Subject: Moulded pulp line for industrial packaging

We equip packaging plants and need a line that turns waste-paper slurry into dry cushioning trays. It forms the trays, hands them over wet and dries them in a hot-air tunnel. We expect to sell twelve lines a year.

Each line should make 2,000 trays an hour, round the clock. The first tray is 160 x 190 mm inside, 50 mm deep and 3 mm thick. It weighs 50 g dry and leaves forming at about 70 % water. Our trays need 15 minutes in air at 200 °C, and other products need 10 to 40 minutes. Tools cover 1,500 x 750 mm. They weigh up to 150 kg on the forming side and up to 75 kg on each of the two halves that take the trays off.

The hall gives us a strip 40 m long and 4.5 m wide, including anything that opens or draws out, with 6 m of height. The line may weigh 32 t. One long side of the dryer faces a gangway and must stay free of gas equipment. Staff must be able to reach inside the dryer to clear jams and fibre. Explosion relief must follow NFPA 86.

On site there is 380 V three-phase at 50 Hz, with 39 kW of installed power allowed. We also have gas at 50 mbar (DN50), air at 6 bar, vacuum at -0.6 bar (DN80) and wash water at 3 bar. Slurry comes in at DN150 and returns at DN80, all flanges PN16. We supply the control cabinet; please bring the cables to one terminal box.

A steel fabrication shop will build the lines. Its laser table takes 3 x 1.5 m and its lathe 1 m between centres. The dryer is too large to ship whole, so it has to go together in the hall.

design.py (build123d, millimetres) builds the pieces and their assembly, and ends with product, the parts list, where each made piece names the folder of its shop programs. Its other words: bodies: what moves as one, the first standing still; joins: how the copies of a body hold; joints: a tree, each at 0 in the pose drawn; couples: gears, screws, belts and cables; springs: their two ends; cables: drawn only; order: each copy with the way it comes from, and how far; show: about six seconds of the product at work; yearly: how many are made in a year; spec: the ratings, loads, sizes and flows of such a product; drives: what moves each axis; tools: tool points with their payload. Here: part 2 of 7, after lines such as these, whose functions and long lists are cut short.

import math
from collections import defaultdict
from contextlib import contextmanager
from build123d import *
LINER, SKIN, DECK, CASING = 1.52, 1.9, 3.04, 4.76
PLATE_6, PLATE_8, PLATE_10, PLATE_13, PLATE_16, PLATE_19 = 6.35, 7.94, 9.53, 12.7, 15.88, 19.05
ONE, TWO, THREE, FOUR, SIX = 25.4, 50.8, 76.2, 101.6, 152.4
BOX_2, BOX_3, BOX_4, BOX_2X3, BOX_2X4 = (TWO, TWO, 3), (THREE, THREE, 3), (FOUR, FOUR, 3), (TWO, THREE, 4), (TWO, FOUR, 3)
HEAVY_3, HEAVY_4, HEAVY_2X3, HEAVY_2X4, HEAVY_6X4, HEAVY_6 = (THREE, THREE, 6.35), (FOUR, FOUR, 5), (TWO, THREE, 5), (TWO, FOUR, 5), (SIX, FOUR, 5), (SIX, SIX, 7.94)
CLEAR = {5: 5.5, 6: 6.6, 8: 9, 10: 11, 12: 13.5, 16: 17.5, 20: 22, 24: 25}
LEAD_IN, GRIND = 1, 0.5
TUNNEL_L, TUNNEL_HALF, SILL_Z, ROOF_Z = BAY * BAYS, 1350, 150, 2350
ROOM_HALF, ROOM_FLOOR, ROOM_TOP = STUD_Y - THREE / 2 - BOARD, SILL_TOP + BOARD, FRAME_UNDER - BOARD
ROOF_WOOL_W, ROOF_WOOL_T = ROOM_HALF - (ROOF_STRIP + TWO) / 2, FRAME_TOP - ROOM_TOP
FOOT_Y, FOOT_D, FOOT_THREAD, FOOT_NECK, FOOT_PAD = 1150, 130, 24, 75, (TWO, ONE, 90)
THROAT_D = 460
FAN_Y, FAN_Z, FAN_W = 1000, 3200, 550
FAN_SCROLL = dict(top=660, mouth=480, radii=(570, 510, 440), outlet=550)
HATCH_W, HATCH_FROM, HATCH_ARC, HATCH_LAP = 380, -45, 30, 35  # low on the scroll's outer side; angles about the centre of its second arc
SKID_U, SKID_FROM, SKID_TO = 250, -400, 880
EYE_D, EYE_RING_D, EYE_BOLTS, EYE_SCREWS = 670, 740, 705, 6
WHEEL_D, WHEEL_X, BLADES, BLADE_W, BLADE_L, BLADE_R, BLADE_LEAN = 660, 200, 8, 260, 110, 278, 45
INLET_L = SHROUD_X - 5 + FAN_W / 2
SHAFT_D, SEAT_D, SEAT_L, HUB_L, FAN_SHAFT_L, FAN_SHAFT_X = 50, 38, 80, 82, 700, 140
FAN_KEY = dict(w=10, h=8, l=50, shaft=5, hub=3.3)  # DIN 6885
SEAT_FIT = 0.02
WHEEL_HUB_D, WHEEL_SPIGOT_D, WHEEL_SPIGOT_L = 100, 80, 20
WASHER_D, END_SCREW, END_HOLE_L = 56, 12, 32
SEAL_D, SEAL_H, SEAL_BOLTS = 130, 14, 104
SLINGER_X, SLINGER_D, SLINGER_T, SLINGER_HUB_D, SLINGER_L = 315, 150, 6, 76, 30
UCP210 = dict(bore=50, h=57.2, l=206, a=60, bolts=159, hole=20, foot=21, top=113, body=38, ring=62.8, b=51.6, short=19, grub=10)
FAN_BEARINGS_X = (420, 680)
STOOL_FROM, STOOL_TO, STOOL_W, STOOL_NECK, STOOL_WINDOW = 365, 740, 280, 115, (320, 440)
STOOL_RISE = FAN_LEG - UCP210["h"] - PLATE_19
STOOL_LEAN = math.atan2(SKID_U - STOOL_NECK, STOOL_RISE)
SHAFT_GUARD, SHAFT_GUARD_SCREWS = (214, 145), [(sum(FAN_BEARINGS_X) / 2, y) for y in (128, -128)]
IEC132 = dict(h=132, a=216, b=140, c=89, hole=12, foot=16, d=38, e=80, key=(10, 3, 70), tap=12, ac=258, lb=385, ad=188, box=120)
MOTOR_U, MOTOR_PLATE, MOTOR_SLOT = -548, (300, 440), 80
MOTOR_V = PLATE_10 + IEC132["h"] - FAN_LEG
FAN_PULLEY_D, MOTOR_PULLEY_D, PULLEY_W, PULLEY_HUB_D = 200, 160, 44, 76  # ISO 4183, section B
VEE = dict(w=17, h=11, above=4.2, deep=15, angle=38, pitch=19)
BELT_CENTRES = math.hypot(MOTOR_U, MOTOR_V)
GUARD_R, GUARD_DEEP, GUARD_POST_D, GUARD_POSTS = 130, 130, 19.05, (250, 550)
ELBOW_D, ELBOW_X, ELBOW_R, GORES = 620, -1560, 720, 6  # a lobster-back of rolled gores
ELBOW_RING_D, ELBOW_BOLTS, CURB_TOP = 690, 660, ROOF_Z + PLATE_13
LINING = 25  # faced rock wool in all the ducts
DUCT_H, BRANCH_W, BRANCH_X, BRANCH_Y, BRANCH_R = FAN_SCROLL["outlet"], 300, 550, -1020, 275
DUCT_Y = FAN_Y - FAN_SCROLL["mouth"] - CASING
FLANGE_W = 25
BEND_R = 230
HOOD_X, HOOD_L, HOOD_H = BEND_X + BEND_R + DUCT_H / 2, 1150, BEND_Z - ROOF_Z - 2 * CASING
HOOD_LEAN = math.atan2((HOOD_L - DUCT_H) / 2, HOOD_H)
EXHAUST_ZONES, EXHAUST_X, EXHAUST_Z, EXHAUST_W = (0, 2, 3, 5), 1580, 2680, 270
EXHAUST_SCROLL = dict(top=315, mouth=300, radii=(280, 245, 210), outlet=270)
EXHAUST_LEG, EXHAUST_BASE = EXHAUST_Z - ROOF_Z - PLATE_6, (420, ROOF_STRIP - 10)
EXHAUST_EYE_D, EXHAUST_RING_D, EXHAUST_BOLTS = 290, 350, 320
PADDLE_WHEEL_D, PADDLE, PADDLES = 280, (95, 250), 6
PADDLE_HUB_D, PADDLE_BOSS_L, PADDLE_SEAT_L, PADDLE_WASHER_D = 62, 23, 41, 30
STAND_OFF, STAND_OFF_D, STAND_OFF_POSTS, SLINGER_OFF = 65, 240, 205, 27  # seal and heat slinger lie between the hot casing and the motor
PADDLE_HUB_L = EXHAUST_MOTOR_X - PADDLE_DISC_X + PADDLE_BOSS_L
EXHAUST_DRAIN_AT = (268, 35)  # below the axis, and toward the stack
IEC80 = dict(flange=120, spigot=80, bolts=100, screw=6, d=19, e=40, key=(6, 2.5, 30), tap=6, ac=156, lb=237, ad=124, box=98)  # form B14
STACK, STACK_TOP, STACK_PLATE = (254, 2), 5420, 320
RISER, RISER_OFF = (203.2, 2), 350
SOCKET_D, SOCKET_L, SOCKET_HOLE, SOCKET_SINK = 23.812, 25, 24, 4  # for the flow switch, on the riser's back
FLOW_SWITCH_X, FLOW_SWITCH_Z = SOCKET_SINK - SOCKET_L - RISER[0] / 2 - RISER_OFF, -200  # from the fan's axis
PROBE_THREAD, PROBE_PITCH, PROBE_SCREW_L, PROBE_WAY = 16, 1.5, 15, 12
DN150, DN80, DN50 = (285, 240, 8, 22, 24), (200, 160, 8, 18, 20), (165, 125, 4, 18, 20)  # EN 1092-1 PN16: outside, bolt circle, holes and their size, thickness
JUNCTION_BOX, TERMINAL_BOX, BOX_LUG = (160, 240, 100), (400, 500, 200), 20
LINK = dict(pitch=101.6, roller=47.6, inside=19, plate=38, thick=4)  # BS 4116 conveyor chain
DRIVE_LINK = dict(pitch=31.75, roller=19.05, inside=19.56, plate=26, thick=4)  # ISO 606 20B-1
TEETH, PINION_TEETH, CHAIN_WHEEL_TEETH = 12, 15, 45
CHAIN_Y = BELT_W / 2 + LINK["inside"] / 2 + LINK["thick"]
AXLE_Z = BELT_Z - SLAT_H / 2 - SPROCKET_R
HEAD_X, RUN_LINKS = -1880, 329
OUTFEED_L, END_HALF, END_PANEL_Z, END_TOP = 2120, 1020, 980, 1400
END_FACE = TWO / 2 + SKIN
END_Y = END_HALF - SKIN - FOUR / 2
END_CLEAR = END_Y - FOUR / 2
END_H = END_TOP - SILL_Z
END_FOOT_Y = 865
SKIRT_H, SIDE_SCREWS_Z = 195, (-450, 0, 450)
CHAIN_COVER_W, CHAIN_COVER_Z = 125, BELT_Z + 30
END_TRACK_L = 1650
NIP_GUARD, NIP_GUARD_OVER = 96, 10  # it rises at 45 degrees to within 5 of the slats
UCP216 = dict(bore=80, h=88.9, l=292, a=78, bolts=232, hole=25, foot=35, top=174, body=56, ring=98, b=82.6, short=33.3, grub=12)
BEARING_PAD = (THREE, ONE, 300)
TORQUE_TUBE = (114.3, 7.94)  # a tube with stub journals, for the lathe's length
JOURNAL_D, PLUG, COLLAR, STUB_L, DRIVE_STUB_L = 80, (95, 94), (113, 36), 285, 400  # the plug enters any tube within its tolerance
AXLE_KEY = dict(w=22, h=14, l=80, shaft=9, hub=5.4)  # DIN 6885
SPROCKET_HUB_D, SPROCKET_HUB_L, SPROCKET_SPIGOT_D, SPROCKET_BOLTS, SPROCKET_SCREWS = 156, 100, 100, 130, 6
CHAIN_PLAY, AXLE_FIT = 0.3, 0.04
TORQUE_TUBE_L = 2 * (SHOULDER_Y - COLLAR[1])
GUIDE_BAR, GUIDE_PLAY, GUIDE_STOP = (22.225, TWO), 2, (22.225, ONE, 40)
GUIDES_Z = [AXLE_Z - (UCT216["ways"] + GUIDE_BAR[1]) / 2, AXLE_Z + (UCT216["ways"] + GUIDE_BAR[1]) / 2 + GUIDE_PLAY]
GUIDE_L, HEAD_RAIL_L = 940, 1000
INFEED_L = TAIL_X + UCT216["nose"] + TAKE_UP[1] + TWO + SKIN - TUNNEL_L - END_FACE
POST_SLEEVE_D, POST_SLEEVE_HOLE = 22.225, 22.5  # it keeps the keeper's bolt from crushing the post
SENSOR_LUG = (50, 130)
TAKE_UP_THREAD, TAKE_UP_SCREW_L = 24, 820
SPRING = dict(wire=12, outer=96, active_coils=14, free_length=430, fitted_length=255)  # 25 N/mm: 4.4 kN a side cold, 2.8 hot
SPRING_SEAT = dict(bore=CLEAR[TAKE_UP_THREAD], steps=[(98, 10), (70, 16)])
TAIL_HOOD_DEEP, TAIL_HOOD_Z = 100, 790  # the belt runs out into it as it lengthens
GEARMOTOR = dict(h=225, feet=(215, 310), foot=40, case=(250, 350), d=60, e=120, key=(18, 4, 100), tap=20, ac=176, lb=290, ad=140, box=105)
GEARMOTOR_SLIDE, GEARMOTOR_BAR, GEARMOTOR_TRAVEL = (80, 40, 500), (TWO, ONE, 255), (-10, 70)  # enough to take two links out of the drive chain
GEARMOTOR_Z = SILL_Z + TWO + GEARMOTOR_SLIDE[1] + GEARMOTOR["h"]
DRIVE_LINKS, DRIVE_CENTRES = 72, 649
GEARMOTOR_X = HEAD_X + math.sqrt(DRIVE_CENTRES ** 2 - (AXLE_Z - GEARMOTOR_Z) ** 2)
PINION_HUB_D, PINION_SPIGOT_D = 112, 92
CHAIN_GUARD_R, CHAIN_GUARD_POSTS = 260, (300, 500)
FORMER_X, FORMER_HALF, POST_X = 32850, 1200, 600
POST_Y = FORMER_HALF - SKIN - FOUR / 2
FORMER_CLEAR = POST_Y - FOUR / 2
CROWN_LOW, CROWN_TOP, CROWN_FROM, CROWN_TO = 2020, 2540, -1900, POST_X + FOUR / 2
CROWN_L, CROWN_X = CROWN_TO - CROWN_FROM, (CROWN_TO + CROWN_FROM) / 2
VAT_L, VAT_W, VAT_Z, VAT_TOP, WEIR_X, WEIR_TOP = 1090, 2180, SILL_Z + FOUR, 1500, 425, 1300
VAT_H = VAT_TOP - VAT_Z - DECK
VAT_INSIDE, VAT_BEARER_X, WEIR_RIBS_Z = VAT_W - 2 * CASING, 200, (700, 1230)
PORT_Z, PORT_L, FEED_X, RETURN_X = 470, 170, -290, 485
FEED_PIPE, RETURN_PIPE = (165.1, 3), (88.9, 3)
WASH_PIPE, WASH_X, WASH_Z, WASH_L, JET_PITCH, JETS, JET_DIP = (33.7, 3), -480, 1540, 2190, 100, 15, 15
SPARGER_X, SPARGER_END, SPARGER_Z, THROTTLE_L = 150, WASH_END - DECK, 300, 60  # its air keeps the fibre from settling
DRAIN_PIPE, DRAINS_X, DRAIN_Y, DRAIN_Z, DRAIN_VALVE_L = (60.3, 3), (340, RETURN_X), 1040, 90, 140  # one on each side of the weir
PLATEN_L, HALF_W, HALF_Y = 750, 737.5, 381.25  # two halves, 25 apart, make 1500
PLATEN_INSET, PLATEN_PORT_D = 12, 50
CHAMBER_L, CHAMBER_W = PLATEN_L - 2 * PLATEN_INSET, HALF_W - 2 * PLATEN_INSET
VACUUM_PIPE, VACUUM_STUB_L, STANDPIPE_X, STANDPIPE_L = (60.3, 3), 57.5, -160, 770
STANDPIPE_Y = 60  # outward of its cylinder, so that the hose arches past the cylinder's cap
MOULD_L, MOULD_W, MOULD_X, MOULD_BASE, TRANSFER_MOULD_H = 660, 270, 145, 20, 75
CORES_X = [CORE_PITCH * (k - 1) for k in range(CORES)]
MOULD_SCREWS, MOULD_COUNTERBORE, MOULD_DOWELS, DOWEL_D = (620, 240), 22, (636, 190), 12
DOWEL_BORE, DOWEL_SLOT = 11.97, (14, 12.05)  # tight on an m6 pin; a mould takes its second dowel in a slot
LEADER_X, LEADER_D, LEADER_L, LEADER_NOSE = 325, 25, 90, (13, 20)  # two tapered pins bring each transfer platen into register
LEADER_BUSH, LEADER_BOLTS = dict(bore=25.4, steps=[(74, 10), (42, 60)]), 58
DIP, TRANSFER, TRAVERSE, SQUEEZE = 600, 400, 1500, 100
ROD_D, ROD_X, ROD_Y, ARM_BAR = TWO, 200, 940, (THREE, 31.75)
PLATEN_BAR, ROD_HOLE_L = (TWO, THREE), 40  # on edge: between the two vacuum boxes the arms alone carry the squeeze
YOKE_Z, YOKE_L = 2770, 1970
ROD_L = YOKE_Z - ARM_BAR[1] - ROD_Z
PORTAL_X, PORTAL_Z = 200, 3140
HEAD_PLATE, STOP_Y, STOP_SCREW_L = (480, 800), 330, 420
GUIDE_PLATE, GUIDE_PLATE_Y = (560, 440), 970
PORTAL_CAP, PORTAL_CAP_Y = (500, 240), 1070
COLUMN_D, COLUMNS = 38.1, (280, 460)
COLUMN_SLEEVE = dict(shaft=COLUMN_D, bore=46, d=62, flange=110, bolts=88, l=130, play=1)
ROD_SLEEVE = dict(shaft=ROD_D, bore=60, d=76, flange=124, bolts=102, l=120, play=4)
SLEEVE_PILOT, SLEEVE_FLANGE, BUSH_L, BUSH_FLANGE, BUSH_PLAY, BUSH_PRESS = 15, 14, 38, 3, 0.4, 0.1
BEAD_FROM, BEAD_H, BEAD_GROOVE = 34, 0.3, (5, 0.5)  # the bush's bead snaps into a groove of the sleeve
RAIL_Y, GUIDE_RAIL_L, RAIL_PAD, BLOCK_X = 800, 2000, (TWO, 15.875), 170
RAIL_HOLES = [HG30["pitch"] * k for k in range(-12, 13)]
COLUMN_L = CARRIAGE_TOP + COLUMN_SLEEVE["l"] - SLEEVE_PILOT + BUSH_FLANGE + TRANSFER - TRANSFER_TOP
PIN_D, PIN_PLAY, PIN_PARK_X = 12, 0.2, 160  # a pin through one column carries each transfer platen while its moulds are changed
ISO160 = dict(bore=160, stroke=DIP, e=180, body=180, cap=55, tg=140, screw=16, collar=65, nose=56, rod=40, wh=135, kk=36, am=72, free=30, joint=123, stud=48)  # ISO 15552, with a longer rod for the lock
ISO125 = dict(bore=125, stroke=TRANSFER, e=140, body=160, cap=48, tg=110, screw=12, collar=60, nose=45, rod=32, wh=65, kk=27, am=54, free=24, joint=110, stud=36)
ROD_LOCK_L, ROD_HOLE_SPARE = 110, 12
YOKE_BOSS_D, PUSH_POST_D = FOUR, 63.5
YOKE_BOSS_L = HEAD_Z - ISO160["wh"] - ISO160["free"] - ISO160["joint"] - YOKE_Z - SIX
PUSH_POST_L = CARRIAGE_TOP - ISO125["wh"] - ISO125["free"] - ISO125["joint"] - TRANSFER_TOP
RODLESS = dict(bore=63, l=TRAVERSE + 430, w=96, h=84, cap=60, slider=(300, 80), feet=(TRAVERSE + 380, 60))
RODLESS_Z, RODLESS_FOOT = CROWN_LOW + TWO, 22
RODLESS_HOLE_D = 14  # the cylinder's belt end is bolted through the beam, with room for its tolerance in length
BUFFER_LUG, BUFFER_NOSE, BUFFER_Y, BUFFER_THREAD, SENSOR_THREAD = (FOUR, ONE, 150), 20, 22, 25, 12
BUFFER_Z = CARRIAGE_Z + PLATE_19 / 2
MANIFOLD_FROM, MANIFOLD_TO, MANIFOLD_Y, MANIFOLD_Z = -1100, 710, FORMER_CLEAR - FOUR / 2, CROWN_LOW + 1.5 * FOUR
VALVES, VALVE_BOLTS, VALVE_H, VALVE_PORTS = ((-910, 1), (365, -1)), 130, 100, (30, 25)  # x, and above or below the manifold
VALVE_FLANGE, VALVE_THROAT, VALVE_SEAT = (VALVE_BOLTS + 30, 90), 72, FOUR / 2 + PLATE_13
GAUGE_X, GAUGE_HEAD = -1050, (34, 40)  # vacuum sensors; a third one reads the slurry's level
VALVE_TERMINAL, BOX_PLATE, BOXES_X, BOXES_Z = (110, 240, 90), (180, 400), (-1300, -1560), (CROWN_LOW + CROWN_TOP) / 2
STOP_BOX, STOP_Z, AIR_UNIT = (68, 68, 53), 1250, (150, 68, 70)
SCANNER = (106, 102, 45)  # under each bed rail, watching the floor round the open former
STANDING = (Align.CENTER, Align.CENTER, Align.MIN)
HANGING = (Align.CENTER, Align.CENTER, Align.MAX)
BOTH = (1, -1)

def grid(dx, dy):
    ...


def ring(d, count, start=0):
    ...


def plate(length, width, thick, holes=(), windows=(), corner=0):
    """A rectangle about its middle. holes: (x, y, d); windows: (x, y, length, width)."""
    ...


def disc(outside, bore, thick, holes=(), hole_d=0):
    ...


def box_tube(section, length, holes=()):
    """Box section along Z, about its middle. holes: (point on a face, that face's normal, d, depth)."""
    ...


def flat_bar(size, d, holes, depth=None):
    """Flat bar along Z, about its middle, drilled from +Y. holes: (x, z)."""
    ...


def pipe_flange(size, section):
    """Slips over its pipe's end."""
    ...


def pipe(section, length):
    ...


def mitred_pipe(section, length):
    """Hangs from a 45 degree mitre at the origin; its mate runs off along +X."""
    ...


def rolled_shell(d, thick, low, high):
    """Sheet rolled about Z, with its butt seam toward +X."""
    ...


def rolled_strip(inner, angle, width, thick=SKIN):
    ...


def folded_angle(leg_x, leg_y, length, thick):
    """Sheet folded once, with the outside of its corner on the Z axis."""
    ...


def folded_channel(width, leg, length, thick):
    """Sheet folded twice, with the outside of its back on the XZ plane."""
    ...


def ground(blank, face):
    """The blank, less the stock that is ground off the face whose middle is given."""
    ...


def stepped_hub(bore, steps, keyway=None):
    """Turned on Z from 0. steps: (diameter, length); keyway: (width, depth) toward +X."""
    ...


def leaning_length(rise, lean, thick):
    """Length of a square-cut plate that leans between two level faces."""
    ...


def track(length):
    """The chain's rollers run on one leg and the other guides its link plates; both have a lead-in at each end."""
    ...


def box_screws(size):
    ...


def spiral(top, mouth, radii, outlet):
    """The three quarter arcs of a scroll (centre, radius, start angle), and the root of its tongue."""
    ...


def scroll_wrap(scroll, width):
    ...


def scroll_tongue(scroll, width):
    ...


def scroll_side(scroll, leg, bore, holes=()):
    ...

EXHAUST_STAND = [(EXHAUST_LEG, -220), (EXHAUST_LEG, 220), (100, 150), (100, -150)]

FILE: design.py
def hatch_seat(share, z=0, proud=0):
    """A plane on the wrap, `share` of the way up the hatch."""
    centre, radius, _ = spiral(**FAN_SCROLL)[0][1]
    out = Vector(1, 0).rotate(Axis.Z, HATCH_FROM + share * HATCH_ARC)
    return Plane(Vector(*centre, z) + out * (radius + proud), (0, 0, 1), out)


def hatch_screws(proud=0):
    return [hatch_seat(0.5 + share, z, proud) for share, z in grid(0.88, HATCH_W - HATCH_LAP)]


def undrilled_wrap():
    with BuildPart() as piece:
        add(scroll_wrap(FAN_SCROLL, FAN_W))
        lap = math.degrees(HATCH_LAP / FAN_SCROLL["radii"][1])
        with Locations(Location(spiral(**FAN_SCROLL)[0][1][0], HATCH_FROM + lap)):
            add(rolled_strip(FAN_SCROLL["radii"][1] - 2 * DECK, HATCH_ARC - 2 * lap, HATCH_W - 2 * HATCH_LAP, 3 * DECK), mode=Mode.SUBTRACT)
    return piece.part


def make_scroll_wrap():
    with BuildPart() as piece:
        add(undrilled_wrap())
        with Locations(*hatch_screws()):
            Hole(3, 2 * DECK)
    return piece.part


def make_scroll_hatch():
    with BuildPart() as piece:
        with Locations(Location(spiral(**FAN_SCROLL)[0][1][0], HATCH_FROM)):
            add(rolled_strip(FAN_SCROLL["radii"][1], HATCH_ARC, HATCH_W, DECK))
        with Locations(*hatch_screws()):
            Hole(CLEAR[6] / 2, 2 * DECK)
    return piece.part


def make_scroll_tongue():
    return scroll_tongue(FAN_SCROLL, FAN_W)


def make_inlet_ring():
    return disc(EYE_RING_D, THROAT_D - 10, CASING, ring(EYE_BOLTS, EYE_SCREWS, 30), CLEAR[8])


def make_inlet_nozzle():
    return rolled_shell(THROAT_D, SKIN, 0, INLET_L)


def make_roof_throat():
    return rolled_shell(THROAT_D, LINER, 0, ROOF_WOOL_T)


def make_fan_skid():
    return box_tube(BOX_3, SKID_TO - SKID_FROM)


def make_motor_skid():
    return box_tube(BOX_2X3, MOTOR_PLATE[0])


def make_motor_plate():
    with BuildPart() as piece:
        with BuildSketch():
            Rectangle(*MOTOR_PLATE)
            with GridLocations(IEC132["b"], IEC132["a"], 2, 2):
                SlotOverall(MOTOR_SLOT, CLEAR[10], rotation=90, mode=Mode.SUBTRACT)  # the motor slides to tension the belt
        extrude(amount=PLATE_10 / 2, both=True)
    return piece.part


def make_pedestal_cheek():
    with BuildPart() as piece:
        with BuildSketch():
            Rectangle(STOOL_TO - FAN_W / 2, leaning_length(STOOL_RISE, STOOL_LEAN, PLATE_6))
            RectangleRounded(*STOOL_WINDOW, 40, mode=Mode.SUBTRACT)
        extrude(amount=PLATE_6 / 2, both=True)
    return piece.part


def make_pedestal_top():
    middle = (STOOL_FROM + STOOL_TO) / 2
    holes = [(x - middle, s * UCP210["bolts"] / 2, 16) for x in FAN_BEARINGS_X for s in BOTH]
    return plate(STOOL_TO - STOOL_FROM, STOOL_W, PLATE_19, holes + [(x - middle, y, 8) for x, y in SHAFT_GUARD_SCREWS])


def make_shaft_guard():
    half, high, start, radius = SHAFT_GUARD[0] / 2, SHAFT_GUARD[1], FAN_W / 2 + 3, 3
    with BuildPart() as piece:
        with BuildSketch(Plane.YZ.offset(start)) as section:
            Polygon((0, high), (half, high), (half, 0), (STOOL_W / 2, 0), (STOOL_W / 2, SKIN), (half + SKIN, SKIN), (half + SKIN, high + SKIN), (0, high + SKIN), align=None)
            for corner, r in (((half, high), radius), ((half + SKIN, SKIN), radius), ((half, 0), radius + SKIN), ((half + SKIN, high + SKIN), radius + SKIN)):
                fillet(section.vertices().sort_by_distance(corner)[0], r)
            mirror(about=Plane.YZ)
        extrude(amount=STOOL_TO - 2 - start)
        with Locations((SLINGER_X + SLINGER_L / 2, 0, high)):
            with GridLocations(16, 0, 5, 1):
                Box(8, SLINGER_D, 4 * SKIN, mode=Mode.SUBTRACT)  # the slinger's air leaves here
        with Locations(*[(x, 0) for x in FAN_BEARINGS_X]):
            Hole(10)  # for the grease gun
        with Locations(*SHAFT_GUARD_SCREWS):
            Hole(CLEAR[8] / 2)
    return piece.part


def make_fan_shaft():
    with BuildPart() as piece:
        Cylinder(SHAFT_D / 2 - SEAT_FIT / 2, FAN_SHAFT_L - 2 * SEAT_L)
        chamfer(piece.edges().filter_by(GeomType.CIRCLE), LEAD_IN)
        Cylinder(SEAT_D / 2 - SEAT_FIT / 2, FAN_SHAFT_L)
        ends = piece.edges().filter_by(GeomType.CIRCLE).group_by(Axis.Z)
        chamfer(ends[0] + ends[-1], LEAD_IN)
        with BuildSketch(Plane.YZ.offset(SEAT_D / 2)):
            with GridLocations(0, FAN_SHAFT_L - SEAT_L, 1, 2):
                SlotOverall(FAN_KEY["l"], FAN_KEY["w"], rotation=90)
        extrude(amount=-FAN_KEY["shaft"], mode=Mode.SUBTRACT)
        with Locations((0, 0, FAN_SHAFT_L / 2), (0, 0, -FAN_SHAFT_L / 2)):
            Hole(END_SCREW / 2, END_HOLE_L)
    return piece.part


FAN_KEYWAY = FAN_KEY["w"], FAN_KEY["hub"]
WHEEL_HUB = dict(bore=SEAT_D, steps=[(WHEEL_HUB_D, HUB_L - WHEEL_SPIGOT_L), (WHEEL_SPIGOT_D, WHEEL_SPIGOT_L)], keyway=FAN_KEYWAY)
SLINGER = dict(bore=SHAFT_D, steps=[(SLINGER_D, SLINGER_T), (SLINGER_HUB_D, SLINGER_L - SLINGER_T)])


def make_wheel_hub():
    return stepped_hub(**WHEEL_HUB)


def make_wheel_disc():
    return disc(WHEEL_D, WHEEL_SPIGOT_D + 0.4, CASING)


def make_wheel_blade():
    return plate(BLADE_L, BLADE_W, PLATE_8)


def make_wheel_shroud():
    return disc(WHEEL_D, THROAT_D, DECK)


def make_end_washer():
    return disc(WASHER_D, CLEAR[END_SCREW], CASING)


def make_heat_slinger():
    with BuildPart() as piece:
        add(stepped_hub(**SLINGER))
        with Locations(Plane((SLINGER_HUB_D / 2, 0, (SLINGER_L + SLINGER_T) / 2), z_dir=(1, 0, 0))):
            Hole(4, SLINGER_HUB_D / 2)
    return piece.part


def vee_section(top, middle, depth):
    """Corners (radius, height) of a V groove or rib that begins at radius `top`."""
    narrow = VEE["w"] / 2 - depth * math.tan(math.radians(VEE["angle"] / 2))
    return [(top, middle - VEE["w"] / 2), (top, middle + VEE["w"] / 2), (top - depth, middle + narrow), (top - depth, middle - narrow)]


def pulley_blank(pitch_d):
    return dict(bore=SEAT_D, steps=[(pitch_d + 2 * VEE["above"], PULLEY_W), (PULLEY_HUB_D, HUB_L - PULLEY_W)], keyway=FAN_KEYWAY)


def pulley_grooves(pitch_d):
    return [vee_section(pitch_d / 2 + VEE["above"], (PULLEY_W - s * VEE["pitch"]) / 2, VEE["deep"]) for s in BOTH]


def pulley(pitch_d):
    with BuildPart() as piece:
        add(stepped_hub(**pulley_blank(pitch_d)))
        with BuildSketch(Plane.XZ):
            for corners in pulley_grooves(pitch_d):
                Polygon(*corners, align=None)
        revolve(mode=Mode.SUBTRACT)
    return piece.part


def make_fan_pulley():
    return pulley(FAN_PULLEY_D)


def make_motor_pulley():
    return pulley(MOTOR_PULLEY_D)


def guard_face(centres, radius, posts, ways=()):
    """A guard's flat side, from the driven shaft along +X. ways: (x, d)."""
    with BuildPart() as piece:
        with BuildSketch():
            with Locations((centres / 2, 0)):
                SlotCenterToCenter(centres, 2 * radius)
            for x, d in [*ways, *[(x, CLEAR[8]) for x in posts]]:
                with Locations((x, 0)):
                    Circle(d / 2, mode=Mode.SUBTRACT)
        extrude(amount=SKIN / 2, both=True)
    return piece.part


def guard_rim(centres, radius, depth):
    """Half of a guard's rim: a U round one shaft."""
    with BuildPart() as piece:
        with BuildSketch():
            SlotCenterToCenter(centres, 2 * radius)
            SlotCenterToCenter(centres, 2 * (radius - SKIN), mode=Mode.SUBTRACT)
            split(bisect_by=Plane.YZ)
        extrude(amount=depth / 2, both=True)
    return piece.part


def make_belt_guard_back():
    with BuildPart() as piece:
        with BuildSketch():
            SlotCenterPoint((MOTOR_U / 2, MOTOR_V / 2), (0, 0), 2 * GUARD_R)
            with Locations((MOTOR_U, MOTOR_V)):
                SlotCenterToCenter(MOTOR_SLOT - CLEAR[10], 110, mode=Mode.SUBTRACT)  # the motor's shield covers this slot
            Circle(SHAFT_D / 2 + 4, mode=Mode.SUBTRACT)
        extrude(amount=PLATE_6 / 2, both=True)
    return piece.part


def make_belt_guard_face():
    return guard_face(BELT_CENTRES, GUARD_R, GUARD_POSTS)


def make_belt_guard_rim():
    return guard_rim(BELT_CENTRES, GUARD_R, GUARD_DEEP)


def tapped_post(length):
    with BuildPart() as piece:
        Cylinder(GUARD_POST_D / 2, length, align=STANDING)
        with Locations((0, 0, length)):
            Hole(4, 24)
    return piece.part


def make_guard_post():
    return tapped_post(GUARD_DEEP)


def gore(low, mitres, lining=False):
    """One rolled segment of the suction elbow, or its lining. The bend's centre lies ELBOW_R along +X."""
    half = math.radians(45 / GORES)
    with BuildPart() as piece:
        if lining:
            with Locations((0, 0, (ELBOW_D / 2 - low) / 2)):
                add(pipe((ELBOW_D - 2 * SKIN, LINING), ELBOW_D / 2 + low))
        else:
            add(rolled_shell(ELBOW_D, SKIN, -low, ELBOW_D / 2))
        for s in mitres:
            split(bisect_by=Plane((ELBOW_R, 0, 0), z_dir=(-math.sin(half), 0, -s * math.cos(half))))
    return piece.part


ELBOW_GORE, ELBOW_FOOT, ELBOW_NECK = (ELBOW_D / 2, BOTH), (FAN_Z - ELBOW_R - CURB_TOP - CASING, [1]), (-ELBOW_X - ELBOW_R - FAN_W / 2 - CASING, [1])


def make_elbow_gore():
    return gore(*ELBOW_GORE)


def make_elbow_foot():
    return gore(*ELBOW_FOOT)


def make_elbow_neck():
    return gore(*ELBOW_NECK)


def make_elbow_gore_wool():
    return gore(*ELBOW_GORE, lining=True)


def make_elbow_foot_wool():
    return gore(*ELBOW_FOOT, lining=True)


def make_elbow_neck_wool():
    return gore(*ELBOW_NECK, lining=True)


def make_elbow_flange():
    return disc(ELBOW_RING_D, ELBOW_D - 16, CASING, ring(ELBOW_BOLTS, 4, 45), CLEAR[8])


def make_elbow_curb():
    return disc(ELBOW_RING_D, ELBOW_D - 16, PLATE_13, ring(ELBOW_BOLTS, 4, 45), 8)


def duct_flange(length, width):
    return plate(length + 2 * FLANGE_W, width + 2 * FLANGE_W, CASING, windows=[(0, 0, length - 12, width - 12)], corner=8)


def make_outlet_flange():
    return duct_flange(FAN_W, DUCT_H)


def make_branch_flange():
    return duct_flange(DUCT_H, BRANCH_W)


def make_hood_flange():
    return duct_flange(HOOD_L, BRANCH_W)


BRANCH_CENTRE = (BRANCH_X, BRANCH_Y + BRANCH_W / 2 + BRANCH_R)
CROTCH_R = BRANCH_R + BRANCH_W
CROTCH_ANGLE = math.degrees(math.asin(BRANCH_X / CROTCH_R))


def make_y_duct_plate():
    with BuildPart() as piece:
        with BuildSketch():
            with BuildLine():
                Polyline((0, DUCT_Y), (FAN_W / 2, DUCT_Y), (FAN_W / 2, BRANCH_CENTRE[1]))
                flank = CenterArc(BRANCH_CENTRE, BRANCH_R, 180, 90)
                crotch = CenterArc(BRANCH_CENTRE, CROTCH_R, 270, -CROTCH_ANGLE)
                Line(flank @ 1, crotch @ 0)
                mirror(about=Plane.YZ)
            make_face()
        extrude(amount=SKIN / 2, both=True)
    return piece.part


def make_y_duct_flank():
    with BuildPart() as piece:
        add(rolled_strip(BRANCH_R, 90, DUCT_H - 2 * SKIN))
        with Locations((BRANCH_R, 0)):
            Box(SKIN, DUCT_Y - BRANCH_CENTRE[1], DUCT_H - 2 * SKIN, align=(Align.MIN, Align.MAX, Align.CENTER))
    return piece.part


def make_y_duct_crotch():
    return rolled_strip(CROTCH_R - SKIN, CROTCH_ANGLE, DUCT_H - 2 * SKIN)


def quarter_ring(inner, outer):
    with BuildSketch() as outline:
        Circle(outer)
        Circle(inner, mode=Mode.SUBTRACT)
        Rectangle(2 * outer, 2 * outer, align=Align.MIN, mode=Mode.INTERSECT)
    return outline.sketch


def make_y_duct_wool():
    with BuildPart() as piece:
        for inset, mode in ((SKIN, Mode.ADD), (SKIN + LINING, Mode.SUBTRACT)):
            with BuildSketch():
                with Locations((0, DUCT_Y)):
                    Rectangle(FAN_W - 2 * inset, DUCT_Y - BRANCH_CENTRE[1], align=(Align.CENTER, Align.MAX))
                with Locations(Location(BRANCH_CENTRE, 180), Location((-BRANCH_X, BRANCH_CENTRE[1]), 270)):
                    add(quarter_ring(BRANCH_R + inset, CROTCH_R - inset))
            extrude(amount=DUCT_H / 2 - inset, both=True, mode=mode)
    return piece.part


def make_bend_wool():
    with BuildPart() as piece:
        for inset, mode in ((SKIN, Mode.ADD), (SKIN + LINING, Mode.SUBTRACT)):
            extrude(quarter_ring(BEND_R + inset, BEND_R + DUCT_H - inset), BRANCH_W / 2 - inset, both=True, mode=mode)
    return piece.part


def make_hood_wool():
    with BuildPart() as piece:
        for inset, mode in ((SKIN, Mode.ADD), (SKIN + LINING, Mode.SUBTRACT)):
            with BuildSketch():
                Trapezoid(HOOD_L - 2 * (inset + SKIN), HOOD_H, 90 - math.degrees(HOOD_LEAN))
            extrude(amount=BRANCH_W / 2 - inset, both=True, mode=mode)
    return piece.part


def make_bend_cheek():
    with BuildPart() as piece:
        extrude(quarter_ring(BEND_R, BEND_R + DUCT_H), SKIN / 2, both=True)
    return piece.part


def make_bend_heel():
    return rolled_strip(BEND_R + DUCT_H - SKIN, 90, BRANCH_W - 2 * SKIN)


def make_bend_throat():
    return rolled_strip(BEND_R, 90, BRANCH_W - 2 * SKIN)


def make_hood_side():
    with BuildPart() as piece:
        with BuildSketch():
            Trapezoid(HOOD_L, HOOD_H, 90 - math.degrees(HOOD_LEAN))
        extrude(amount=SKIN / 2, both=True)
    return piece.part


def make_hood_end():
    return plate(leaning_length(HOOD_H, HOOD_LEAN, SKIN), BRANCH_W - 2 * SKIN, SKIN)


def make_exhaust_base():
    return plate(*EXHAUST_BASE, PLATE_6, corner=15)


def make_exhaust_front():
    with BuildPart() as piece:
        add(scroll_side(EXHAUST_SCROLL, EXHAUST_STAND, RISER[0] - 10))
        with Locations(EXHAUST_DRAIN_AT):
            Hole(PROBE_WAY / 2)
    return piece.part


def make_exhaust_back():
    return scroll_side(EXHAUST_SCROLL, EXHAUST_STAND, EXHAUST_EYE_D)


def make_exhaust_wrap():
    return scroll_wrap(EXHAUST_SCROLL, EXHAUST_W)


def make_exhaust_tongue():
    return scroll_tongue(EXHAUST_SCROLL, EXHAUST_W)


def make_exhaust_ring():
    return disc(EXHAUST_RING_D, EXHAUST_EYE_D, PLATE_13, ring(EXHAUST_BOLTS, 4, 45), 8)


def make_exhaust_cover():
    with BuildPart() as piece:
        add(disc(EXHAUST_RING_D, SHAFT_D + 6, PLATE_10, ring(EXHAUST_BOLTS, 4, 45), CLEAR[8]))
        with Locations(*ring(SEAL_BOLTS, 2)):
            Hole(4)
    return piece.part


def make_stand_off_post():
    return tapped_post(STAND_OFF)


def make_stand_off_plate():
    with BuildPart() as piece:
        add(disc(STAND_OFF_D, IEC80["spigot"] + 0.4, PLATE_6, ring(STAND_OFF_POSTS, 4, 45), CLEAR[8]))
        with Locations(*ring(IEC80["bolts"], 4, 45)):
            Hole(CLEAR[IEC80["screw"]] / 2)
    return piece.part


def make_slinger_guard():
    with BuildPart() as piece:
        add(rolled_shell(STAND_OFF_D, LINER, 0, STAND_OFF - 4))
        with Locations((0, 0, STAND_OFF / 2 - 2)):
            with PolarLocations(STAND_OFF_D / 2, 36, 5):
                Box(8 * LINER, 8, STAND_OFF - 24, mode=Mode.SUBTRACT)
    return piece.part


def make_exhaust_neck():
    return mitred_pipe(RISER, RISER_OFF - EXHAUST_W / 2)


def make_exhaust_riser():
    with BuildPart() as piece:
        add(mitred_pipe(RISER, EXHAUST_Z - ROOM_TOP + 15))
        with Locations(Plane((-RISER[0] / 2, 0, FLOW_SWITCH_Z), z_dir=(-1, 0, 0))):
            Hole(SOCKET_HOLE / 2, 2 * SOCKET_SINK)
    return piece.part


def make_probe_socket():
    return disc(SOCKET_D, PROBE_THREAD, SOCKET_L)


PADDLE_HUB = dict(bore=IEC80["d"] + SEAT_FIT, steps=[(PADDLE_HUB_D, PADDLE_BOSS_L), (SHAFT_D - SEAT_FIT, PADDLE_HUB_L - PADDLE_BOSS_L)], keyway=(IEC80["key"][0], IEC80["key"][1] + 0.3))


def make_paddle_hub():
    """Its sleeve runs out through the seal to the motor's shaft."""
    with BuildPart() as piece:
        add(stepped_hub(**PADDLE_HUB))
        Hole(PADDLE_WASHER_D / 2 + 1, PADDLE_HUB_L - PADDLE_SEAT_L)
    return piece.part


def make_paddle_disc():
    return disc(PADDLE_WHEEL_D, SHAFT_D + 0.4, DECK)


def make_paddle():
    return plate(*PADDLE, DECK)


def make_paddle_shroud():
    return disc(PADDLE_WHEEL_D, RISER[0] - 10, DECK)


def make_paddle_washer():
    return disc(PADDLE_WASHER_D, CLEAR[6], DECK)


def make_stack_plate():
    return plate(STACK_PLATE, STACK_PLATE, CASING, [(0, 0, STACK[0] - 10)], corner=8)


def make_stack():
    return pipe(STACK, STACK_TOP - EXHAUST_Z - EXHAUST_SCROLL["mouth"])


# ---------------------------------------------------------------- conveyor ends

def make_outfeed_rail():
    return box_tube(BOX_2X4, OUTFEED_L - SKIN)


def make_infeed_rail():
    return box_tube(BOX_2X4, INFEED_L - SKIN)


SIDE_SCREW_HOLES = [((0, FOUR / 2, z), (0, 1, 0), 5, 2 * HEAVY_2X4[2]) for z in SIDE_SCREWS_Z]


def make_end_post():
    return box_tube(HEAVY_2X4, END_H - 2 * TWO, SIDE_SCREW_HOLES)


def make_take_up_post():
    ways = [((TWO / 2, 0, z - SILL_Z - END_H / 2), (1, 0, 0), d, None) for z, d in ((AXLE_Z, CLEAR[TAKE_UP_THREAD]), (GUIDES_Z[1], POST_SLEEVE_HOLE))]
    return box_tube(HEAVY_2X4, END_H - 2 * TWO, ways + SIDE_SCREW_HOLES)


def make_post_sleeve():
    return disc(POST_SLEEVE_D, CLEAR[12], TWO)


def make_end_beam():
    return box_tube(BOX_2, 2 * END_CLEAR, [((0, -TWO / 2, s * END_FOOT_Y), (0, -1, 0), CLEAR[FOOT_THREAD], 2 * BOX_2[2]) for s in BOTH])


def make_end_bearer():
    return box_tube(BOX_2, 2 * END_CLEAR)


def make_end_track():
    return track(END_TRACK_L)


def make_head_rail():
    return box_tube(HEAVY_3, HEAD_RAIL_L)


def make_take_up_guide():
    with BuildPart() as piece:
        Box(*GUIDE_BAR, GUIDE_L)
    return piece.part


def make_take_up_keeper():
    """The upper guide, which unscrews to free the bearing."""
    with BuildPart() as piece:
        add(make_take_up_guide())
        with Locations((0, 0, GUIDE_L / 2), (0, 0, -GUIDE_L / 2)):
            Hole(6, END_HOLE_L)
    return piece.part


def make_take_up_stop():
    return plate(*GUIDE_STOP)


def make_take_up_spring():
    with BuildPart() as piece:
        Cylinder(SPRING["outer"] / 2, SPRING["fitted_length"], align=STANDING)
        Hole(SPRING["outer"] / 2 - SPRING["wire"])
    return piece.part


def make_spring_seat():
    return stepped_hub(**SPRING_SEAT)


def make_take_up_washer():
    return disc(WASHER_D + 4, CLEAR[TAKE_UP_THREAD], PLATE_6)


def make_bearing_pad():
    return flat_bar(BEARING_PAD, 20, [(0, s * UCP216["bolts"] / 2) for s in BOTH])


def make_sensor_lug():
    return plate(*SENSOR_LUG, PLATE_13, [(0, CHAIN_Y - END_CLEAR + SENSOR_LUG[1] / 2, SENSOR_THREAD)])


def end_posts_x(length, guide_l):
    last = length - SKIN - TWO / 2
    return TWO / 2, last - TWO - guide_l, last


def side_sheet(length, guide_l, ways=()):
    return plate(length - SKIN, END_H, SKIN, [*ways, *[(x - (length - SKIN) / 2, z, CLEAR[5]) for x in end_posts_x(length, guide_l) for z in SIDE_SCREWS_Z]])


def make_outfeed_side():
    return side_sheet(OUTFEED_L, HEAD_RAIL_L)

def make_drive_side():
    """It comes off over both wheels of the drive chain."""
    middle_x, middle_z = -END_FACE - (OUTFEED_L - SKIN) / 2, SILL_Z + END_H / 2
    wheel, pinion = (2 * round(tip_radius(DRIVE_LINK, teeth) + 5) for teeth in (CHAIN_WHEEL_TEETH, PINION_TEETH))
    with BuildPart() as piece:
        add(side_sheet(OUTFEED_L, HEAD_RAIL_L, [(middle_x - HEAD_X, AXLE_Z - middle_z, wheel)]))
        with BuildSketch():
            with Locations((middle_x - GEARMOTOR_X - sum(GEARMOTOR_TRAVEL) / 2, GEARMOTOR_Z - middle_z)):
                SlotCenterToCenter(GEARMOTOR_TRAVEL[1] - GEARMOTOR_TRAVEL[0], pinion)
        extrude(amount=SKIN, both=True, mode=Mode.SUBTRACT)
    return piece.part


def make_infeed_side():
    return side_sheet(INFEED_L, GUIDE_L)


def make_outfeed_skirt():
    return plate(OUTFEED_L - SKIN, SKIRT_H, SKIN)


def make_infeed_skirt():
    return plate(INFEED_L - SKIN, SKIRT_H, SKIN)


def make_outfeed_cover():
    """Lies over a chain and folds down round its sprocket."""
    return folded_angle(OUTFEED_L - 2 * SKIN, CHAIN_COVER_Z - END_PANEL_Z + 10, CHAIN_COVER_W, DECK)


def make_infeed_cover():
    return plate(INFEED_L - SKIN, CHAIN_COVER_W, DECK)


def make_nip_guard():
    """Closes the gap into which the slats run down, and sheds the trays over the panel's edge."""
    return plate(NIP_GUARD, 2 * (END_CLEAR - SKIN - CHAIN_COVER_W), CASING)


def make_tail_hood():
    return folded_channel(CHAIN_COVER_Z - TAIL_HOOD_Z + SKIN, TAIL_HOOD_DEEP, END_CLEAR - SKIN, SKIN)


def make_tail_hood_cheek():
    return plate(TAIL_HOOD_DEEP, CHAIN_COVER_Z - TAIL_HOOD_Z + SKIN, SKIN)


def end_panel(sill, holes=()):
    return plate(2 * END_HALF, END_H, SKIN, holes, [(0, END_H / 2, 2 * (END_CLEAR - SKIN), 2 * (END_TOP - sill))])


def make_outfeed_panel():
    return end_panel(END_PANEL_Z)


def make_infeed_panel():
    return end_panel(TAIL_HOOD_Z, [(s * END_Y, GUIDES_Z[1] - SILL_Z - END_H / 2, 34) for s in BOTH])


def make_torque_tube():
    return pipe(TORQUE_TUBE, TORQUE_TUBE_L)


def stub_axle(length, keys):
    """The journal rises from its shoulder at Z = 0; the collar below butts on the torque tube."""
    with BuildPart() as piece:
        Cylinder(PLUG[0] / 2, COLLAR[1] + PLUG[1], align=HANGING)
        Cylinder(COLLAR[0] / 2, COLLAR[1], align=HANGING)
        Cylinder((JOURNAL_D - AXLE_FIT) / 2, length, align=STANDING)
        ends = piece.edges().filter_by(GeomType.CIRCLE).group_by(Axis.Z)
        chamfer(ends[0] + ends[-1], LEAD_IN)
        with BuildSketch(Plane.YZ.offset(JOURNAL_D / 2)):
            with Locations(*[(0, z) for z in keys]):
                SlotOverall(AXLE_KEY["l"], AXLE_KEY["w"], rotation=90)
        extrude(amount=-AXLE_KEY["shaft"], mode=Mode.SUBTRACT)
    return piece.part


STUB_AXLE = dict(length=STUB_L, keys=[SPROCKET_HUB_L / 2])
DRIVE_AXLE = dict(length=DRIVE_STUB_L, keys=[SPROCKET_HUB_L / 2, DRIVE_STUB_L - SPROCKET_HUB_L / 2])


def make_stub_axle():
    return stub_axle(**STUB_AXLE)


def make_drive_axle():
    return stub_axle(**DRIVE_AXLE)


SPROCKET_HUB = dict(bore=JOURNAL_D, steps=[(SPROCKET_HUB_D, SPROCKET_HUB_L - PLATE_16), (SPROCKET_SPIGOT_D, PLATE_16)], keyway=(AXLE_KEY["w"], AXLE_KEY["hub"]))
DRIVE_HUB = dict(bore=GEARMOTOR["d"] + SEAT_FIT, steps=[(PINION_HUB_D, GEARMOTOR["e"] - PLATE_16), (PINION_SPIGOT_D, PLATE_16 + 2)], keyway=(GEARMOTOR["key"][0], GEARMOTOR["key"][1] + 0.4))


def make_sprocket_hub():
    with BuildPart() as piece:
        add(stepped_hub(**SPROCKET_HUB))
        with Locations(*[(x, y, SPROCKET_HUB_L - PLATE_16) for x, y in ring(SPROCKET_BOLTS, SPROCKET_SCREWS, 30)]):
            Hole(6, 26)
        with Locations(Plane((SPROCKET_HUB_D / 2, 0, SPROCKET_HUB_L / 2), z_dir=(1, 0, 0))):
            Hole(6, SPROCKET_HUB_D / 2)
    return piece.part


def pitch_radius(link, teeth):
    return link["pitch"] / 2 / math.sin(math.pi / teeth)


def tip_radius(link, teeth):
    return pitch_radius(link, teeth) + 0.35 * link["roller"]


def sprocket(link, teeth, bore, bolted):
    """A roller's seat lies on +X."""
    radius, seat, flare = pitch_radius(link, teeth), link["roller"] / 2, math.radians(28)
    root = (-seat * math.sin(flare), seat * math.cos(flare))
    tip = (root[0] + 2 * seat * math.cos(flare), root[1] + 2 * seat * math.sin(flare))
    with BuildSketch() as gullet:
        with BuildLine():
            Polyline(root, tip, (tip[0], -tip[1]), (root[0], -root[1]))
            ThreePointArc(root, (-seat, 0), (root[0], -root[1]))
        make_face()
    with BuildPart() as piece:
        with BuildSketch():
            Circle(tip_radius(link, teeth))
            with PolarLocations(radius, teeth):
                add(gullet.sketch, mode=Mode.SUBTRACT)
            Circle(bore / 2 + 0.15, mode=Mode.SUBTRACT)
            if bolted:
                with Locations(*ring(SPROCKET_BOLTS, SPROCKET_SCREWS, 30)):
                    Circle(CLEAR[12] / 2, mode=Mode.SUBTRACT)
        extrude(amount=PLATE_16 / 2, both=True)
    return piece.part


def make_belt_sprocket():
    return sprocket(LINK, TEETH, SPROCKET_SPIGOT_D, True)


def make_chain_wheel():
    return sprocket(DRIVE_LINK, CHAIN_WHEEL_TEETH, SPROCKET_SPIGOT_D, True)


def make_drive_sprocket():
    return sprocket(DRIVE_LINK, PINION_TEETH, PINION_SPIGOT_D, False)


def make_drive_hub():
    return stepped_hub(**DRIVE_HUB)


def make_drive_washer():
    return disc(JOURNAL_D, CLEAR[20], PLATE_6)


def make_chain_guard_face():
    return guard_face(DRIVE_CENTRES, CHAIN_GUARD_R, CHAIN_GUARD_POSTS)


def make_chain_guard_rim():
    return guard_rim(DRIVE_CENTRES, CHAIN_GUARD_R, GUARD_DEEP)


def make_chain_guard_strip():
    return plate(CHAIN_GUARD_POSTS[1] - CHAIN_GUARD_POSTS[0] + 80, 80, PLATE_6, corner=10)


def mounting_strip(size):
    return plate(60, size[1] + 3 * BOX_LUG, PLATE_10, [(x, y, 6) for x, y in box_screws(size)], corner=5)


def make_stop_button_strip():
    return mounting_strip(STOP_BOX)


def make_terminal_box_strip():
    return mounting_strip(TERMINAL_BOX)


def make_scanner_strip():
    return mounting_strip(SCANNER)


def make_gear_motor_bar():
    return flat_bar(GEARMOTOR_BAR, 16, [(0, s * GEARMOTOR["feet"][0] / 2) for s in BOTH])


def make_gear_motor_slide():
    with BuildPart() as piece:
        add(folded_channel(*GEARMOTOR_SLIDE, PLATE_6))
        with BuildSketch(Plane.XZ):
            with Locations(*[(0, (s * GEARMOTOR["feet"][0] + sum(GEARMOTOR_TRAVEL)) / 2) for s in BOTH]):
                SlotCenterToCenter(GEARMOTOR_TRAVEL[1] - GEARMOTOR_TRAVEL[0], CLEAR[16], rotation=90)
        extrude(amount=-PLATE_6, mode=Mode.SUBTRACT)
    return piece.part


# ---------------------------------------------------------------- former: frame and vat

def make_former_post():
    return box_tube(HEAVY_4, CROWN_LOW - SILL_Z)


def make_post_sole():
    return flat_bar((FOUR, ONE, FOUR), FOOT_THREAD, [(0, 0)])


def make_middle_post():
    return box_tube(HEAVY_6X4, CROWN_LOW - VAT_Z)


def make_bed_rail():
    return box_tube(HEAVY_4, 2 * POST_X - FOUR)


def make_former_cross_beam():
    return box_tube(BOX_4, 2 * FORMER_CLEAR)


def make_crown_beam():
    return box_tube(BOX_4, CROWN_L)


def make_crown_stud():
    return box_tube(BOX_4, CROWN_TOP - CROWN_LOW - 2 * FOUR)


def make_side_fascia():
    return plate(CROWN_L, CROWN_TOP - CROWN_LOW, SKIN)


def make_front_fascia():
    return plate(2 * FORMER_HALF, CROWN_TOP - CROWN_LOW, SKIN)


def make_rear_fascia():
    return plate(2 * FORMER_HALF, CROWN_TOP - CROWN_LOW, SKIN, windows=[(s * MANIFOLD_Y, MANIFOLD_Z - BOXES_Z, FOUR + 2, FOUR + 2) for s in BOTH])


def make_rail_beam():
    return box_tube(HEAVY_4, CROWN_L - 2 * FOUR)


def make_rail_pad():
    return ground(flat_bar((*RAIL_PAD, GUIDE_RAIL_L), 8, [(0, z) for z in RAIL_HOLES]), (0, RAIL_PAD[1] / 2, 0))


def make_cylinder_beam():
    """Tapped for the cylinder's end over the vat, and drilled through for its end over the belt."""
    feet = [(y, x - TRAVERSE / 2 - CROWN_X) for x, y in grid(*RODLESS["feet"])]
    with BuildPart() as piece:
        add(flat_bar((FOUR, TWO, CROWN_L - 2 * FOUR), 10, feet[:2], 24))
        with Locations(*[Plane((x, TWO / 2, z), z_dir=(0, 1, 0)) for x, z in feet[2:]]):
            Hole(RODLESS_HOLE_D / 2)
    return piece.part


def make_buffer_lug():
    z = BUFFER_Z - RODLESS_Z - BUFFER_LUG[2] / 2
    with BuildPart() as piece:
        add(flat_bar(BUFFER_LUG, BUFFER_THREAD, [(-BUFFER_Y, z)]))
        with Locations(Plane((BUFFER_Y, 0, z), z_dir=(0, 1, 0))):
            Hole(SENSOR_THREAD / 2)
    return piece.part


def sleeve_holes(size, x, y):
    """With play, so that each sleeve is set to its rod before it is screwed down."""
    return [(x, y, size["d"] + size["play"]), *[(x + u, y + v, 8) for u, v in ring(size["bolts"], 3)]]


def make_guide_plate():
    holes = [hole for s in BOTH for hole in sleeve_holes(ROD_SLEEVE, s * ROD_X, ROD_Y - GUIDE_PLATE_Y)]
    return plate(*GUIDE_PLATE, PLATE_16, holes, [(0, POST_Y - GUIDE_PLATE_Y, SIX + 20, FOUR + 20)], corner=10)


def make_gantry_post():
    return box_tube(BOX_3, PORTAL_Z - CROWN_TOP)


def make_gantry_beam():
    return box_tube(HEAVY_4, 2 * POST_Y + FOUR)


def make_tube_cap():
    return plate(FOUR, FOUR, DECK, corner=10)


def make_gantry_cap():
    return plate(*PORTAL_CAP, PLATE_10, [(0, 0, 20), *[(y, x, 6) for x, y in box_screws(VALVE_TERMINAL)]], corner=10)


def cylinder_holes(size, y=0):
    return [(0, y, size["collar"] + 0.5), *[(u, y + v, CLEAR[size["screw"]]) for u, v in grid(size["tg"], size["tg"])]]


def make_head_plate():
    return plate(*HEAD_PLATE, PLATE_19, [*cylinder_holes(ISO160), *[(0, s * STOP_Y, CLEAR[24]) for s in BOTH]], corner=15)


def make_vat_floor():
    return plate(VAT_L, VAT_W, DECK, [(x, DRAIN_Y, DRAIN_PIPE[0] - 2 * DRAIN_PIPE[1]) for x in DRAINS_X])


def make_vat_long_wall():
    return plate(VAT_W, VAT_H, DECK)


def make_vat_end_wall():
    return plate(VAT_L - 2 * DECK, VAT_H, CASING, [(x, z - VAT_TOP + VAT_H / 2, d) for x, z, d in ((FEED_X, PORT_Z, PROBE_WAY), (SPARGER_X, SPARGER_Z, WASH_PIPE[0] + 0.3))])


def make_port_boss():
    return disc(TWO, PROBE_THREAD, PLATE_16)


def make_vat_port_wall():
    z = PORT_Z - VAT_TOP + VAT_H / 2
    return plate(VAT_L - 2 * DECK, VAT_H, CASING, [(x, z, d - 2 * wall) for x, (d, wall) in ((FEED_X, FEED_PIPE), (RETURN_X, RETURN_PIPE))])


def make_vat_weir():
    return plate(VAT_INSIDE, WEIR_TOP - VAT_Z - DECK, PLATE_6)


def make_vat_rib():
    return box_tube(BOX_2X4, VAT_W)


def make_weir_rib():
    return box_tube(BOX_2X3, VAT_INSIDE)


def make_feed_pipe():
    return pipe(FEED_PIPE, PORT_L)


def make_return_pipe():
    return pipe(RETURN_PIPE, PORT_L)


def make_drain_pipe():
    return mitred_pipe(DRAIN_PIPE, VAT_Z - DRAIN_Z)


def make_flange_dn150():
    return pipe_flange(DN150, FEED_PIPE)


def make_flange_dn80():
    return pipe_flange(DN80, RETURN_PIPE)


def make_wash_bar():
    with BuildPart() as piece:
        add(pipe(WASH_PIPE, WASH_L))
        with Locations(Plane.YZ.offset(WASH_PIPE[0] / 2)):
            with GridLocations(0, JET_PITCH, 1, JETS):
                Hole(1, 2 * WASH_PIPE[1])
    return piece.part


def make_wash_bar_lug():
    return plate(70, 4 * (WASH_Z - VAT_TOP), DECK, [(0, WASH_Z - VAT_TOP, WASH_PIPE[0] + 0.3)], corner=10)


def make_wash_bar_end():
    return plate(70, 4 * (WASH_Z - VAT_TOP), DECK, corner=10)


def vacuum_manifold(inward):
    holes, apart, port = [], *VALVE_PORTS
    for x, side in VALVES:
        z = x - (MANIFOLD_FROM + MANIFOLD_TO) / 2
        holes += [((side * FOUR / 2, u, z + v), (side, 0, 0), port, 8) for u, v in grid(apart, apart)]
    holes.append(((0, inward * FOUR / 2, GAUGE_X - (MANIFOLD_FROM + MANIFOLD_TO) / 2), (0, inward, 0), PROBE_WAY, 8))
    return box_tube(HEAVY_4, MANIFOLD_TO - MANIFOLD_FROM, holes)


def make_far_manifold():
    return vacuum_manifold(1)


def make_near_manifold():
    return vacuum_manifold(-1)


def make_valve_pad():
    return plate(*VALVE_FLANGE, PLATE_13, [(0, 0, VALVE_THROAT), *[(x, y, 8) for x, y in ring(VALVE_BOLTS, 2)]], corner=10)


# ---------------------------------------------------------------- former: platens, guides and moulds

def dowels():
    return [(s * MOULD_DOWELS[0] / 2, MOULD_DOWELS[1] / 2) for s in BOTH]


def platen_face(leader_holes):
    """Screws, dowels and vacuum ports for the two moulds on one half of a platen, which lie along X on its ground side."""
    pattern = [*[(u, v, 10) for u, v in grid(*MOULD_SCREWS)], *[(u, v, DOWEL_BORE) for u, v in dowels()], *[(u, 0, PLATEN_PORT_D) for u in CORES_X]]
    holes = [(u, s * MOULD_X + v, d) for s in BOTH for u, v, d in pattern] + [(u, s * LEADER_X + v, d) for s in BOTH for u, v, d in leader_holes]
    return ground(plate(HALF_W, PLATEN_L, PLATE_13, holes, corner=10), (0, 0, PLATE_13 / 2))


def make_forming_face():
    return platen_face([(0, 0, END_SCREW)])


def make_forming_floor():
    return plate(HALF_W, PLATEN_L, PLATE_6, corner=10)


def make_transfer_face():
    return platen_face([(u, v, 6) for u, v in ring(LEADER_BOLTS, 3)])


def make_leader_pin():
    tip, taper = LEADER_NOSE
    with BuildPart() as piece:
        Cylinder(LEADER_D / 2, LEADER_L - taper, align=STANDING)
        with Locations((0, 0, LEADER_L - taper)):
            Cone(LEADER_D / 2, tip / 2, taper, align=STANDING)
        Hole(END_SCREW / 2, 2 * END_SCREW)
        with Locations(Plane((0, 0, 3 * END_SCREW), z_dir=(1, 0, 0))):
            Hole(3)  # for a tommy bar
    return piece.part


def make_leader_bush():
    with BuildPart() as piece:
        add(stepped_hub(**LEADER_BUSH))
        with Locations(*ring(LEADER_BOLTS, 3)):
            Hole(CLEAR[6] / 2)
    return piece.part


def make_transfer_lid():
    return plate(PLATEN_L, HALF_W, PLATE_13, [(STANDPIPE_X, STANDPIPE_Y, PLATEN_PORT_D), *[(x, y, END_SCREW) for x, y in grid(*COLUMNS)]], corner=10)


def make_chamber_side():
    return plate(CHAMBER_L, THREE, PLATE_6)


def make_chamber_port_side():
    return plate(CHAMBER_L, THREE, PLATE_6, [(0, 0, PLATEN_PORT_D)])


def make_chamber_end():
    return plate(CHAMBER_W - 2 * PLATE_6, THREE, PLATE_6)


def make_chamber_rib():
    return plate(CHAMBER_W - 2 * PLATE_6, THREE, PLATE_6, [(u, -THREE / 2, 80) for u in CORES_X])


def make_vacuum_stub():
    return pipe(VACUUM_PIPE, VACUUM_STUB_L)


def make_standpipe():
    return pipe(VACUUM_PIPE, STANDPIPE_L)


def rod_bar(section, span, hole, depth=None):
    return flat_bar((*section, span + ARM_BAR[0]), hole, [(0, s * span / 2) for s in BOTH], depth)


def make_platen_arm():
    with BuildPart() as piece:
        add(rod_bar(PLATEN_BAR, 2 * ROD_Y, 20, ROD_HOLE_L))
        with Locations(*[(0, PLATEN_BAR[1] / 2, s * ROD_Y) for s in BOTH]):
            Box(ARM_BAR[0], 2 * GRIND, ARM_BAR[0], mode=Mode.SUBTRACT)  # the rods' seats are ground with the platen's faces
    return piece.part


def make_yoke_bar():
    return rod_bar(ARM_BAR, 2 * ROD_X, CLEAR[20])


def make_yoke_beam():
    return box_tube(HEAVY_6, YOKE_L)


def make_yoke_cap():
    return plate(SIX, SIX, DECK, corner=2 * HEAVY_6[2])


def rod_boss(d, length, cylinder):
    with BuildPart() as piece:
        Cylinder(d / 2, length, align=STANDING)
        chamfer(piece.edges().group_by(Axis.Z)[-1], LEAD_IN)
        with Locations((0, 0, length)):
            Hole(cylinder["kk"] / 2, cylinder["stud"] + ROD_HOLE_SPARE)
    return piece.part


def make_yoke_boss():
    return rod_boss(YOKE_BOSS_D, YOKE_BOSS_L, ISO160)


def make_push_post():
    return rod_boss(PUSH_POST_D, PUSH_POST_L, ISO125)


def make_guide_rod():
    with BuildPart() as piece:
        Cylinder(ROD_D / 2, ROD_L)
        with Locations((0, 0, ROD_L / 2), (0, 0, -ROD_L / 2)):
            Hole(10, ROD_HOLE_L)
    return piece.part


def make_guide_column():
    with BuildPart() as piece:
        Cylinder(COLUMN_D / 2, COLUMN_L, align=STANDING)
        chamfer(piece.edges().filter_by(GeomType.CIRCLE), LEAD_IN)
        with Locations((0, 0, 0), (0, 0, COLUMN_L)):
            Hole(END_SCREW / 2, END_HOLE_L)
        with Locations(Plane((0, 0, COLUMN_L - TRANSFER + PIN_D), z_dir=(1, 0, 0))):
            Hole((PIN_D + PIN_PLAY) / 2)
    return piece.part


def guide_sleeve(size):
    with BuildPart() as piece:
        add(stepped_hub(size["bore"], sleeve_steps(size)))
        with Locations(*ring(size["bolts"], 3)):
            Hole((8 + size["play"]) / 2)
        with Locations((0, 0, BEAD_FROM), (0, 0, size["l"] - BEAD_FROM - BEAD_GROOVE[0])):
            Cylinder(size["bore"] / 2 + BEAD_GROOVE[1], BEAD_GROOVE[0], align=STANDING, mode=Mode.SUBTRACT)
    return piece.part


def sleeve_steps(size):
    return [(size["d"], SLEEVE_PILOT), (size["flange"], SLEEVE_FLANGE), (size["d"], size["l"] - SLEEVE_PILOT - SLEEVE_FLANGE)]


def make_column_sleeve():
    return guide_sleeve(COLUMN_SLEEVE)


def make_rod_sleeve():
    return guide_sleeve(ROD_SLEEVE)


def bush_diameters(size):
    """Bore, seat, bead and flange."""
    return size["shaft"] + BUSH_PLAY, size["bore"] + BUSH_PRESS, size["bore"] + 2 * BEAD_H, size["bore"] + 9


def flanged_bush(size):
    bore, seat, bead, flange = bush_diameters(size)
    with BuildPart() as piece:
        Cylinder(seat / 2, BEAD_FROM, align=STANDING)
        with Locations((0, 0, BEAD_FROM)):
            Cylinder(bead / 2, BUSH_L - BEAD_FROM, align=STANDING)
        Cylinder(flange / 2, BUSH_FLANGE, align=HANGING)
        Hole(bore / 2)
        chamfer(piece.edges().group_by(Axis.Z)[-1], LEAD_IN)
    return piece.part


def make_column_bush():
    return flanged_bush(COLUMN_SLEEVE)


def make_rod_bush():
    return flanged_bush(ROD_SLEEVE)
